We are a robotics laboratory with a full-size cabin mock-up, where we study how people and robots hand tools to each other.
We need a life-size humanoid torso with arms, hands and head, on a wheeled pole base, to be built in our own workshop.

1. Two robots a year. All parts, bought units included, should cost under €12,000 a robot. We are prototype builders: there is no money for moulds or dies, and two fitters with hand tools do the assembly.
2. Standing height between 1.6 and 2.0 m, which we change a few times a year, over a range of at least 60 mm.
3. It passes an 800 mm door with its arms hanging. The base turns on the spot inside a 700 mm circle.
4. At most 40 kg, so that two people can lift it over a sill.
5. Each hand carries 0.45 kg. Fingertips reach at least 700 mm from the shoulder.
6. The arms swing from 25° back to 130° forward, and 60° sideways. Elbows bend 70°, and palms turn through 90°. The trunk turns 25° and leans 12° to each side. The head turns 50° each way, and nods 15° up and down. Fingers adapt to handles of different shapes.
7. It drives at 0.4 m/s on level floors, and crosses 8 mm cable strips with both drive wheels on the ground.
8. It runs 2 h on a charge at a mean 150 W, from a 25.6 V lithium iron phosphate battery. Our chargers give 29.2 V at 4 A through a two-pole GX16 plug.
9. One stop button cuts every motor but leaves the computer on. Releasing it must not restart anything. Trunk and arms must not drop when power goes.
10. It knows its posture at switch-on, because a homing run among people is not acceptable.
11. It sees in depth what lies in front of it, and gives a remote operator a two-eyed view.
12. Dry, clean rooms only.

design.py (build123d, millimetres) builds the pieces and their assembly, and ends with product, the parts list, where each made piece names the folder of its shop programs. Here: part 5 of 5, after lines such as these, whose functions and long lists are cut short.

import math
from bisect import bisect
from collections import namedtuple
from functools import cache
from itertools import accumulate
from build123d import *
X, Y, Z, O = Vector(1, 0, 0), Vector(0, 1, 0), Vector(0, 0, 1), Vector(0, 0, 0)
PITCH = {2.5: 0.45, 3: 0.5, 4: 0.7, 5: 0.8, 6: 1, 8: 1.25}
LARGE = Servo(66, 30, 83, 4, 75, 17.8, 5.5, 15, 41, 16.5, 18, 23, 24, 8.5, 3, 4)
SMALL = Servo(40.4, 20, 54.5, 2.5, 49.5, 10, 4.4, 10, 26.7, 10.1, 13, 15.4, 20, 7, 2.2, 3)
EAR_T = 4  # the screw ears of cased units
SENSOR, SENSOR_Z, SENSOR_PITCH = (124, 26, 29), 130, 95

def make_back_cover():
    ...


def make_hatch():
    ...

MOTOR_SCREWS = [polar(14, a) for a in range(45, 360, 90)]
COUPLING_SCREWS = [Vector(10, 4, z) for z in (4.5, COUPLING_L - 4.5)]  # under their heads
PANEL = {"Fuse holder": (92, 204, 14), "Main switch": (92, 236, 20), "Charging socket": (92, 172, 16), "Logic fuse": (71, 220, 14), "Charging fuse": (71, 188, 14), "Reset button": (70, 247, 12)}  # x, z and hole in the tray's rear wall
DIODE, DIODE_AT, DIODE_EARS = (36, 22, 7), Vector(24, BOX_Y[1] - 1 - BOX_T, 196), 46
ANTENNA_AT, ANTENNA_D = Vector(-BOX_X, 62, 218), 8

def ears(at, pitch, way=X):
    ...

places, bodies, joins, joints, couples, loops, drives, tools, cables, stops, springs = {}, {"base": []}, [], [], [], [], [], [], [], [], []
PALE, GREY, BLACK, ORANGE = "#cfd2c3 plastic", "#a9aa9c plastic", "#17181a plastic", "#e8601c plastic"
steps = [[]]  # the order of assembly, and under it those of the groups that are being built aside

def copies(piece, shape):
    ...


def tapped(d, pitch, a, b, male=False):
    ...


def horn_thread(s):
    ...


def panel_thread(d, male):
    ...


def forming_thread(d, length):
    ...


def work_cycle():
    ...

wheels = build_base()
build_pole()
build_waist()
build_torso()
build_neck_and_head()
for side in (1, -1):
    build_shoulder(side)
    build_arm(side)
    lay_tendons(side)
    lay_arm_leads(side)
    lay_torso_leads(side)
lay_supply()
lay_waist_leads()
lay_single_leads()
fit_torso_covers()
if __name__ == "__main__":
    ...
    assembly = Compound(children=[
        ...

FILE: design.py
        *copies("Back cover", make_back_cover()),  # Back cover
        *copies("Hatch", make_hatch()),  # Hatch
    ])

    product = {
        "name": "Humanoid torso on a wheeled pole base",
        "yearly": 2,
        "pieces": {
            "Deck": {"folder": "deck", "material": "mild steel S235", "finish": "black paint"},
            "Bearing block": {"folder": "bearing_block", "material": "aluminium 6061-T6", "finish": "aluminium"},
            "Bearing 6002 outer": {"bought": "BEARING 6002", "grams": 19},
            "Bearing 6002 inner": {"bought": "BEARING 6002", "grams": 11},
            "Wheel hub": {"folder": "wheel_hub", "material": "free-cutting steel 11SMnPb30", "finish": "blackened steel"},
            "Coupling": {"bought": "Oldham coupling 30 x 35, clamping hubs, bores 8 and 12, 8 N m rated", "material": "aluminium 6061-T6", "finish": "aluminium", "grams": 50, "threads": [tapped(4, 0.7, p - Y * 4.6, p - Y * 13) for p in COUPLING_SCREWS]},
            "Motor bracket": {"folder": "motor_bracket", "material": "mild steel S235", "finish": "black paint"},
            "Wheel motor": {"bought": "planetary gear motor 36 mm, 24 V, 60 rpm, 3 N m, 6 A at stall, with encoder", "material": "mild steel S235", "finish": "zinc steel", "grams": 395, "threads": [tapped(3, 0.5, p, p - Z * 7) for p in MOTOR_SCREWS]},
            "Wheel motor shaft": {"bought": "planetary gear motor 36 mm, 24 V, 60 rpm, 3 N m, 6 A at stall, with encoder", "material": "steel C45", "finish": "ground steel", "grams": 10},
            "Screw M3x8": {"bought": "ISO4762 M3x8"},
            "Screw M4x8": {"bought": "ISO4762 M4x8"},
            "Screw M4x12": {"bought": "ISO4762 M4x12"},
            "Set screw": {"bought": "ISO4026 M2.5x2.5"},
            "Wheel": {"bought": "solid rubber wheel 200 x 50 on a PP centre, bore 20, four holes on PCD 42", "material": "rubber", "finish": "black rubber", "grams": 950},
            "Screw M5x14": {"bought": "ISO4762 M5x14"},
            "Castor plate": {"bought": "swivel castor, top plate 77 x 67, 75 x 25 rubber, 60 kg", "material": "steel DC01", "finish": "zinc steel", "grams": 153},
            "Castor fork": {"bought": "swivel castor, top plate 77 x 67, 75 x 25 rubber, 60 kg", "material": "steel DC01", "finish": "black paint", "grams": 194},
            "Castor wheel": {"bought": "swivel castor, top plate 77 x 67, 75 x 25 rubber, 60 kg", "material": "rubber", "finish": "black rubber", "grams": 92},
            "Castor spacer": {"folder": "castor_spacer", "material": "mild steel S235", "finish": "blackened steel"},
            "Castor hanger": {"folder": "castor_hanger", "material": "mild steel S235", "finish": "black paint"},
            "Castor arm": {"folder": "castor_arm", "material": "mild steel S235", "finish": "black paint"},
            "Castor spring": {"folder": "castor_spring", "material": "spring steel", "finish": "oiled spring steel"},
            "Bolt M8x16": {"bought": "ISO4762 M8x16"},
            "Bolt M8x45": {"bought": "ISO4762 M8x45"},
            "Spring bolt": {"bought": "socket cap screw M8 x 45, threaded up to the head", "material": "bolt steel 23MnB4", "finish": "blackened steel", "grams": 21, "threads": [tapped(8, PITCH[8], O, -Z * 45, male=True)]},
            "Bolt M8x110": {"bought": "ISO4762 M8x110"},
            "Nut M8": {"bought": "ISO7040 M8"},
            "Brake relay": {"bought": "relay 24 V with two changeover contacts, cased with two resistors of 100 ohm, 10 W", "material": "PA6", "finish": "black plastic", "grams": 60},
            "Motor driver": {"bought": "dual DC motor driver 24 V, 2 x 10 A, with encoder inputs and USB, cased", "material": "aluminium 6061-T6", "finish": "black paint", "grams": 160},
            "Computer": {"bought": "fanless box computer, 9 to 36 V, 25 W, with Wi-Fi, USB 3 and isolated digital inputs", "material": "aluminium 6061-T6", "finish": "black paint", "grams": 420},
            "Pedestal": {"folder": "pedestal", "material": "mild steel S235", "finish": "black paint"},
            "Pole foot": {"folder": "pole_foot", "material": "aluminium 6061-T6", "finish": "black paint"},
            "Bolt M6x20": {"bought": "ISO4762 M6x20"},
            "Nut M6": {"bought": "ISO7040 M6"},
            "Bolt M6x16": {"bought": "ISO4762 M6x16"},
            "Tray": {"folder": "tray", "material": "steel DC01", "finish": "black paint"},
            "Deck grommet": {"bought": "rubber grommet for a 22 mm hole in 6.5 mm", "material": "rubber", "finish": "black rubber", "grams": 2},
            "Riser grommet": {"bought": "rubber grommet for an 18 mm hole in 1.5 mm", "material": "rubber", "finish": "black rubber", "grams": 1},
            "Battery": {"bought": "LiFePO4 battery 25.6 V 15 Ah, with 40 A BMS protection and thermistor", "material": "ABS", "finish": "black plastic", "grams": 3600},
            "Screw M4x10": {"bought": "ISO4762 M4x10"},
            "Contactor": {"bought": "DC contactor 50 A, 24 V coil with suppression diode, one NO auxiliary contact, on a base with a minus stud", "material": "PA6-GF30", "finish": "black plastic", "grams": 130},
            "Fuse holder": {"bought": "panel fuse holder 6.3 x 32 with a 30 A fuse", "material": "PA6", "finish": "black plastic", "grams": 16, "threads": panel_thread(PANEL["Fuse holder"][2], male=True)},
            "Panel nut M14": {"bought": "panel nut M14 x 1", "material": "brass C360", "finish": "zinc steel", "grams": 3, "threads": panel_thread(14, male=False)},
            "Main switch": {"bought": "round rocker switch 20 mm, 30 A at 24 V DC", "material": "PA6", "finish": "black plastic", "grams": 14, "threads": panel_thread(PANEL["Main switch"][2], male=True)},
            "Panel nut M20": {"bought": "panel nut M20 x 1", "material": "brass C360", "finish": "zinc steel", "grams": 3, "threads": panel_thread(20, male=False)},
            "Charging socket": {"bought": "circular panel socket GX16, 2 poles, 7 A", "material": "PA6", "finish": "zinc steel", "grams": 14, "threads": panel_thread(PANEL["Charging socket"][2], male=True)},
            "Panel nut M16": {"bought": "panel nut M16 x 1", "material": "brass C360", "finish": "zinc steel", "grams": 3, "threads": panel_thread(16, male=False)},
            "Logic fuse": {"bought": "panel fuse holder 6.3 x 32 with a 5 A fuse", "material": "PA6", "finish": "black plastic", "grams": 16, "threads": panel_thread(PANEL["Logic fuse"][2], male=True)},
            "Charging fuse": {"bought": "panel fuse holder 6.3 x 32 with a 5 A fuse", "material": "PA6", "finish": "black plastic", "grams": 16, "threads": panel_thread(PANEL["Charging fuse"][2], male=True)},
            "Charging diode": {"bought": "ideal diode module 60 V, 10 A, potted", "material": "aluminium A380", "finish": "black paint", "grams": 15, "threads": [tapped(4, 0.7, p, p + Z * EAR_T) for p in ears(O, DIODE_EARS)]},
            "Reset button": {"bought": "reset button M12 x 1, one NO contact, springs back, 2 A at 24 V", "material": "stainless steel 304", "finish": "stainless steel", "grams": 6, "threads": panel_thread(PANEL["Reset button"][2], male=True)},
            "Panel nut M12": {"bought": "panel nut M12 x 1", "material": "brass C360", "finish": "zinc steel", "grams": 2, "threads": panel_thread(12, male=False)},
            "Hood": {"folder": "hood", "material": "steel DC01", "finish": "black paint"},
            "Antenna": {"bought": "Wi-Fi stub antenna on a bulkhead socket", "material": "TPE", "finish": "black plastic", "grams": 6, "threads": panel_thread(ANTENNA_D, male=True)},
            "Antenna nut": {"bought": "panel nut M8 x 1", "material": "brass C360", "finish": "brass", "grams": 1, "threads": panel_thread(ANTENNA_D, male=False)},
            "Screw M4x6": {"bought": "ISO4762 M4x6"},
            "Handle": {"bought": "recessed case handle 136 x 70 with sprung bail", "material": "steel DC01", "finish": "zinc steel", "grams": 120},
            "Handle bail": {"bought": "recessed case handle 136 x 70 with sprung bail", "material": "mild steel S235", "finish": "black plastic", "grams": 60},
            "Screw 2.9x6.5": {"bought": "TAPPING 2.9x6.5"},
            "Stop box": {"folder": "stop_box", "material": "PA12", "finish": ORANGE},
            "Stop button": {"bought": "emergency stop 16 mm, latching, 2 NC contacts, 3 A at 24 V", "material": "PA6", "finish": "#e0b020 plastic", "grams": 12, "threads": [tapped(16, 1, O, -Z * 9.5, male=True)]},
            "Stop head": {"bought": "emergency stop 16 mm, latching, 2 NC contacts, 3 A at 24 V", "material": "PA6", "finish": "#c8401c plastic", "grams": 6},

            "Stop nut": {"bought": "panel nut M16 x 1, plastic", "material": "PA6", "finish": "black plastic", "grams": 1, "threads": [tapped(16, 1, -Z * 2, -Z * 6)]},
            "Screw 3.5x13": {"bought": "TAPPING 3.5x13"},
            "Lower tube": {"folder": "lower_tube", "material": "mild steel S235", "finish": "blackened steel"},
            "Bolt M6x65": {"bought": "ISO4762 M6x65"},
            "Pole collar": {"folder": "pole_collar", "material": "PA12", "finish": BLACK},
            "Upper tube": {"folder": "upper_tube", "material": "mild steel S235", "finish": "blackened steel"},
            "Guide bush": {"folder": "guide_bush", "material": "PA12", "finish": BLACK},
            "Bolt M6x55": {"bought": "ISO4762 M6x55"},
            "Washer M5": {"bought": "ISO7089 M5"},
            "Lock pin": {"bought": "detent pin 6 x 50 with pull ring", "material": "stainless steel 303", "finish": "stainless steel", "grams": 18},
            "Bolt M5x35": {"bought": "ISO4762 M5x35"},
            "Nut M5": {"bought": "ISO7040 M5"},
            "Strap": {"bought": "hook-and-loop cable strap 16 mm", "material": "fabric", "finish": "white plastic", "grams": 3, "flexible": True},
            "Pole flange": {"folder": "pole_flange", "material": "aluminium 6061-T6", "finish": "black paint"},
            "Bolt M6x60": {"bought": "ISO4762 M6x60", "finish": "zinc steel"},
            "Yaw housing": {"folder": "yaw_housing", "material": "PA12", "finish": PALE},
            "Waist worm": {"folder": "waist_worm", "material": "PA12", "finish": PALE},
            "Worm coupler": {"folder": "worm_coupler", "material": "PA12", "finish": PALE},
            "Bearing 6001 outer": {"bought": "BEARING 6001", "grams": 14},
            "Bearing 6001 inner": {"bought": "BEARING 6001", "grams": 8},
            "Washer screw 4.2x19": {"bought": "washer-head thread-forming screw 4.2 x 19", "material": "steel C10C", "finish": "zinc steel", "grams": 2.8, "threads": forming_thread(4.2, 19)},
            "Bearing 6808 outer": {"bought": "sealed ball bearing 6808-2RS, 40 x 52 x 7", "material": "bearing steel 100Cr6", "finish": "ground steel", "grams": 19},
            "Bearing 6808 inner": {"bought": "sealed ball bearing 6808-2RS, 40 x 52 x 7", "material": "bearing steel 100Cr6", "finish": "ground steel", "grams": 14},
            "Yaw wheel": {"folder": "yaw_wheel", "material": "PA12", "finish": PALE},
            "Yaw foot": {"folder": "yaw_foot", "material": "PA12", "finish": PALE},
            "Insert M5": {"bought": "INSERT M5x8"},
            "Screw 3.5x16": {"bought": "TAPPING 3.5x16"},
            "Pot body": {"bought": "servo potentiometer 5k linear, 13 mm square, D shaft 4", "material": "PBT-GF30", "finish": "zinc steel", "grams": 2},
            "Pot shaft": {"bought": "servo potentiometer 5k linear, 13 mm square, D shaft 4", "material": "brass C360", "finish": "brass", "grams": 1},
            "Washer screw 2.9x6.5": {"bought": "washer-head thread-forming screw 2.9 x 6.5", "material": "steel C10C", "finish": "zinc steel", "grams": 0.7, "threads": forming_thread(2.9, 6.5)},
            "Large servo case": {"bought": "hobby servo large 150 g, 66 x 30, 2.4 N m at 6 V, 5 A at stall, round horn, stop and amplifier removed", "material": "PA6-GF30", "finish": "black plastic", "grams": 145},
            "Large servo output": {"bought": "hobby servo large 150 g, 66 x 30, 2.4 N m at 6 V, 5 A at stall, round horn, stop and amplifier removed", "material": "aluminium 6061-T6", "finish": "black paint", "grams": 7, "threads": horn_thread(LARGE)},
            "Screw 4.2x13": {"bought": "TAPPING 4.2x13"},
            "Hip cover": {"folder": "hip_cover", "material": "PA12", "finish": PALE},
            "Screw 2.9x9.5": {"bought": "TAPPING 2.9x9.5"},
            "Turntable": {"folder": "turntable", "material": "PA12", "finish": BLACK},
            "Screw 3.5x19": {"bought": "TAPPING 3.5x19"},
            "Roll housing": {"folder": "roll_housing", "material": "PA12", "finish": PALE},
            "Roll wheel": {"folder": "roll_wheel", "material": "PA12", "finish": PALE},
            "Roll lid": {"folder": "roll_lid", "material": "PA12", "finish": PALE},
            "Back plate": {"folder": "back_plate", "material": "PA12", "finish": PALE},
            "Torso web": {"folder": "torso_web", "material": "PA12", "finish": PALE},
            "Converter": {"bought": "step-down converter 24 V to 6 V, 30 A, potted", "material": "aluminium A380", "finish": "aluminium", "grams": 260},
            "Cradle": {"folder": "cradle", "material": "PA12", "finish": GREY},
            "Clevis pin": {"bought": "slotted spring pin ISO 13337 5 x 24, light duty, 10.4 kN", "material": "spring steel", "finish": "oiled spring steel", "grams": 1.24, "flexible": True},
            "Lead screw": {"folder": "lead_screw", "material": "PA12", "finish": GREY},
            "Screw M4x70": {"bought": "ISO4762 M4x70"},
            "Piston": {"folder": "piston", "material": "PA12", "finish": PALE},
            "Neck base": {"folder": "neck_base", "material": "PA12", "finish": BLACK},
            "Front plate": {"folder": "front_plate", "material": "PA12", "finish": PALE},
            "Depth camera": {"bought": "stereo depth camera 124 x 29 x 26, USB 3, 3.5 W", "material": "aluminium 6061-T6", "finish": "black paint", "grams": 115, "threads": [tapped(4, 0.7, p, p + Z * 6) for p in ears(O, SENSOR_PITCH)]},
            "USB hub": {"bought": "USB 3 hub, 5 ports of 0.9 A, self-powered from 9 to 36 V, cased", "material": "aluminium 6061-T6", "finish": "black paint", "grams": 55},
            "Waist rear cover": {"folder": "waist_rear_cover", "material": "PA12", "finish": PALE, "inside": BLACK},
            "Waist front cover": {"folder": "waist_front_cover", "material": "PA12", "finish": PALE},
            "Belly ring": {"folder": "belly_ring", "material": "PA12", "finish": BLACK},
            "Controller": {"bought": "8-bit controller board, 54 digital and 16 analogue pins, USB, 101.5 x 53.3", "material": "FR4", "finish": "#1a6a8a plastic", "grams": 37},
            "Servo board": {"folder": "servo_board", "material": "FR4", "finish": "green plastic"},
            "Cable tie": {"bought": "cable tie 3.6 x 140, nylon, 180 N", "material": "PA6", "finish": "black plastic", "grams": 0.7, "flexible": True},
            "Neck bracket": {"folder": "neck_bracket", "material": "PA12", "finish": PALE},
            "Screw 2.9x13": {"bought": "TAPPING 2.9x13"},
            "Microphone": {"bought": "electret microphone 9.7 mm with amplifier", "material": "aluminium 6061-T6", "finish": "black plastic", "grams": 1},
            "Neck post": {"folder": "neck_post", "material": "PA12", "finish": BLACK},
            "Neck pin": {"folder": "neck_pin", "material": "free-cutting steel 11SMnPb30", "finish": "blackened steel"},
            "Cross pin": {"bought": "slotted spring pin ISO 8752 3 x 20, heavy duty, 6.32 kN", "material": "spring steel", "finish": "oiled spring steel", "grams": 0.67, "flexible": True},
            "Pot holder": {"folder": "pot_holder", "material": "PA12", "finish": BLACK},
            "Washer screw 2.9x13": {"bought": "washer-head thread-forming screw 2.9 x 13", "material": "steel C10C", "finish": "zinc steel", "grams": 0.7, "threads": forming_thread(2.9, 13)},
            "Head servo case": {"bought": "hobby servo standard 60 g, digital, 270 deg, 1 N m at 6 V, 2 A, round horn, fourth lead on its potentiometer's wiper", "material": "PA6-GF30", "finish": "black plastic", "grams": 57},
            "Head servo output": {"bought": "hobby servo standard 60 g, digital, 270 deg, 1 N m at 6 V, 2 A, round horn, fourth lead on its potentiometer's wiper", "material": "aluminium 6061-T6", "finish": "black paint", "grams": 3, "threads": horn_thread(SMALL)},
            "Pinion": {"folder": "pinion", "material": "PA12", "finish": PALE},
            "Screw M3x12": {"bought": "ISO4762 M3x12"},
            "Gear cap": {"folder": "gear_cap", "material": "PA12", "finish": GREY},
            "Bearing 6804 outer": {"bought": "BEARING 6804", "grams": 11},
            "Bearing 6804 inner": {"bought": "BEARING 6804", "grams": 7},
            "Hollow gear": {"folder": "hollow_gear", "material": "PA12", "finish": GREY},
            "Head frame": {"folder": "head_frame", "material": "PA12", "finish": PALE},
            "Camera": {"bought": "USB board camera 30 x 30 with M12 lens, 1 W", "material": "FR4", "finish": "black plastic", "grams": 12},
            "Screw 2.2x6.5": {"bought": "TAPPING 2.2x6.5"},
            "Left skull": {"folder": "left_skull", "material": "PA12", "finish": PALE},
            "Right skull": {"folder": "right_skull", "material": "PA12", "finish": PALE},
            "Face plate": {"folder": "face_plate", "material": "PA12", "finish": ORANGE},
            "Visor": {"folder": "visor", "material": "resin", "finish": "#10201f tinted plastic"},
            "Left shoulder housing": {"folder": "left_shoulder_housing", "material": "PA12", "finish": BLACK},
            "Bearing 6806 outer": {"bought": "sealed ball bearing 6806-2RS, 30 x 42 x 7", "material": "bearing steel 100Cr6", "finish": "ground steel", "grams": 15},
            "Bearing 6806 inner": {"bought": "sealed ball bearing 6806-2RS, 30 x 42 x 7", "material": "bearing steel 100Cr6", "finish": "ground steel", "grams": 10},
            "Lift wheel": {"folder": "lift_wheel", "material": "PA12", "finish": BLACK},
            "Left shoulder lid": {"folder": "left_shoulder_lid", "material": "PA12", "finish": BLACK},
            "Arm worm": {"folder": "arm_worm", "material": "PA12", "finish": PALE},
            "Drive pin": {"bought": "ISO2338 2.5x12"},
            "Bearing 6900 outer": {"bought": "BEARING 6900", "grams": 6},
            "Bearing 6900 inner": {"bought": "BEARING 6900", "grams": 3},
            "Worm plug": {"bought": "push-in plug for a 24 mm bore, with sprung sealing ribs, black", "material": "LDPE", "finish": BLACK, "grams": 1},
            "Shoulder pin": {"folder": "shoulder_pin", "material": "free-cutting steel 11SMnPb30", "finish": "blackened steel"},
            "Left twist housing": {"folder": "left_twist_housing", "material": "PA12", "finish": BLACK},
            "Twist wheel": {"folder": "twist_wheel", "material": "PA12", "finish": PALE},
            "Left yoke": {"folder": "left_yoke", "material": "PA12", "finish": BLACK},
            "Arm base": {"folder": "arm_base", "material": "PA12", "finish": ORANGE},
            "Rail": {"folder": "rail", "material": "PETG", "finish": BLACK},
            "Bearing 6801 outer": {"bought": "BEARING 6801", "grams": 4},
            "Bearing 6801 inner": {"bought": "BEARING 6801", "grams": 2},
            "Left forearm shell": {"folder": "left_forearm_shell", "material": "PA12", "finish": GREY},
            "Elbow nut": {"folder": "elbow_nut", "material": "PA12", "finish": PALE},
            "Servo bed": {"folder": "servo_bed", "material": "PA12", "finish": PALE},
            "Standard servo case": {"bought": "hobby servo standard 55 g, metal gears, 1 N m at 6 V, 2 A, round horn, fourth lead on its potentiometer's wiper", "material": "PA6-GF30", "finish": "black plastic", "grams": 52},
            "Standard servo output": {"bought": "hobby servo standard 55 g, metal gears, 1 N m at 6 V, 2 A, round horn, fourth lead on its potentiometer's wiper", "material": "aluminium 6061-T6", "finish": "black paint", "grams": 3, "threads": horn_thread(SMALL)},
            "Pulley": {"folder": "pulley", "material": "PA12", "finish": PALE},
            "Wrist fork": {"folder": "wrist_fork", "material": "PA12", "finish": GREY},
            "Left palm": {"folder": "left_palm", "material": "PA12", "finish": GREY},
            "Long phalanx": {"folder": "long_phalanx", "material": "PA12", "finish": GREY},
            "Finger pin": {"bought": "slotted spring pin ISO 13337 2 x 14, light duty, 1.5 kN", "material": "spring steel", "finish": "oiled spring steel", "grams": 0.12, "flexible": True},
            "Middle phalanx": {"folder": "middle_phalanx", "material": "PA12", "finish": GREY},
            "Fingertip": {"folder": "fingertip", "material": "PA12", "finish": GREY},
            "Finger cap": {"bought": "silicone end cap 14 x 13, bore 11", "material": "silicone", "finish": "#6b6b62 rubber", "grams": 1},
            "Left thumb base": {"folder": "left_thumb_base", "material": "PA12", "finish": GREY},
            "Palm pin": {"bought": "slotted spring pin ISO 8752 4 x 55, heavy duty, 11.24 kN", "material": "spring steel", "finish": "oiled spring steel", "grams": 3.3, "flexible": True},
            "Thumb phalanx": {"folder": "thumb_phalanx", "material": "PA12", "finish": GREY},
            "Thumb pin": {"bought": "slotted spring pin ISO 13337 2 x 16, light duty, 1.5 kN", "material": "spring steel", "finish": "oiled spring steel", "grams": 0.14, "flexible": True},
            "Thumb tip": {"folder": "thumb_tip", "material": "PA12", "finish": GREY},
            "Thumb cap": {"bought": "silicone end cap 14 x 13, bore 11, black", "material": "silicone", "finish": "black rubber", "grams": 1},
            "Left ring segment": {"folder": "left_ring_segment", "material": "PA12", "finish": GREY},
            "Left little segment": {"folder": "left_little_segment", "material": "PA12", "finish": GREY},
            "Short phalanx": {"folder": "short_phalanx", "material": "PA12", "finish": GREY},
            "Left hand cover": {"folder": "left_hand_cover", "material": "PA12", "finish": GREY},
            "Screw 2.2x9.5": {"bought": "TAPPING 2.2x9.5"},
            "Bolt M6x50": {"bought": "ISO4762 M6x50"},
            "Left forearm lid": {"folder": "left_forearm_lid", "material": "PA12", "finish": GREY},
            "Elbow keeper": {"folder": "elbow_keeper", "material": "PA12", "finish": BLACK},
            "Elbow pot keeper": {"folder": "elbow_pot_keeper", "material": "PA12", "finish": BLACK},
            "Arm rear cover": {"folder": "arm_rear_cover", "material": "PA12", "finish": GREY, "inside": BLACK},
            "Arm front cover": {"folder": "arm_front_cover", "material": "PA12", "finish": GREY},
            "Right shoulder housing": {"folder": "right_shoulder_housing", "material": "PA12", "finish": BLACK},
            "Right shoulder lid": {"folder": "right_shoulder_lid", "material": "PA12", "finish": BLACK},
            "Right twist housing": {"folder": "right_twist_housing", "material": "PA12", "finish": BLACK},
            "Right yoke": {"folder": "right_yoke", "material": "PA12", "finish": BLACK},
            "Right forearm shell": {"folder": "right_forearm_shell", "material": "PA12", "finish": GREY},
            "Right palm": {"folder": "right_palm", "material": "PA12", "finish": GREY},
            "Right thumb base": {"folder": "right_thumb_base", "material": "PA12", "finish": GREY},
            "Right ring segment": {"folder": "right_ring_segment", "material": "PA12", "finish": GREY},
            "Right little segment": {"folder": "right_little_segment", "material": "PA12", "finish": GREY},
            "Right hand cover": {"folder": "right_hand_cover", "material": "PA12", "finish": GREY},
            "Right forearm lid": {"folder": "right_forearm_lid", "material": "PA12", "finish": GREY},
            "Chest cover": {"folder": "chest_cover", "material": "PA12", "finish": PALE},
            "Band": {"folder": "band", "material": "PA12", "finish": BLACK},
            "Back cover": {"folder": "back_cover", "material": "PA12", "finish": PALE},
            "Hatch": {"folder": "hatch", "material": "PA12", "finish": PALE},
        },
        "bodies": bodies,
        "joins": joins,  # glue is retaining compound in the pole's sockets, and else epoxy; machine screws without a lock nut are set with threadlocker
        "joints": joints,
        "stops": stops,
        "springs": springs,
        "couples": couples,
        "loops": loops,
        "drives": drives,
        "tools": tools,
        # It tips forward at 12 degrees with both arms held out and loaded; backward, over the sprung castor, at 11, and at 7 in its worst pose: for level floors.
        "rolls": {"along": [0, -1, 0], "wheels": wheels},
        # Battery rail, 25.6 V, 28 A at most: battery > 30 A fuse > main switch, in 4 mm2. All returns meet on the contactor's minus stud.
        # Charging, 29.2 V, 4 A: socket > ideal diode > 5 A fuse > the 30 A fuse, in 1.5 mm2; the diode keeps the socket's pins dead.
        # Logic, 25.6 V, 2 A: main switch > 5 A fuse > computer, and by a riser of its own > USB hub, which feeds both controllers and the three cameras (5 V, 1.5 A).
        # Stop circuit, 0.2 A: 5 A fuse > the stop button's first contact > reset button, with the contactor's auxiliary contact across it > the coils of contactor and brake relay.
        #     The contactor cuts the drive rail, and so all motors, and stays out until the stop is released and reset is pressed. The second contact goes to an input of the computer, by the button's four-core cable and then beside the computer's supply.
        #     The worms lock themselves; the screws hold with the friction of their servos' gears.
        #     The brake relay has a changeover contact in one lead of each wheel motor, at the driver. When it drops out, it parts the motor from the driver and puts 100 ohm across it, so the rolling motors can't feed the converters.
        #     Its coil isn't on the drive rail, which the rolling wheel motors would then keep live.
        # Drive rail, 25.6 V, 26 A at most: contactor > motor driver (2 x 10 A) > the two wheel motors (6 A at stall) and their encoders, one six-core cable each;
        #     contactor > riser behind the pole (2 x 2.5 mm2) > two converters.
        # Servo rails, 6 V, 30 A each: converter > servo board. With every motor of a side stalled the board passes 26.4 A.
        #     20 A fuse > six bridges, 14.4 A: neck (left board only), forward lift, twist, elbow and side lift, each limited to 2.2 A, and the waist (roll left, yaw right), limited to 3.3 A.
        #     The large servos are plain gear motors. Each has a five-core lead to its bridge's socket: two cores for the motor, and three that go on to the joint's potentiometer.
        #     The controller of that side reads the potentiometer and sets the bridge by ribbon; it stops a joint that stalls, or whose reading is out of range.
        #     The two motors of a waist worm face each other, and lie in parallel on one bridge with one's wires swapped, so they can't fight.
        #     15 A fuse > seven sockets, 2 A each at stall, each behind a 1.5 A resettable fuse: 0 the head (right board only), 1 to 6 the arm harness (wrist, five digits; 24 thin-walled cores).
        #     These servos keep their own potentiometer and amplifier, and take a pulse from the controller. A fourth core brings it their angle, and the pulse starts from there, at switch-on and after each reset.
        #     With these, the joints' potentiometers and a microphone, each controller uses 13 of its 16 analogue pins.
        #     Servo and potentiometer leads are flat; d is their thickness. Ties hold the arm's leads on the back plate and in the upper arm, with a free loop between.
        # The microphones go to the controllers' analogue pins, the antenna to the computer. The first twenty cables of each arm are its tendons and their liners.
        "cables": cables,
        "order": steps[0],
        "show": work_cycle(),
        "spec": {"grams": 32000, "volts": 25.6, "watts": 150, "run_hours": 2},
    }
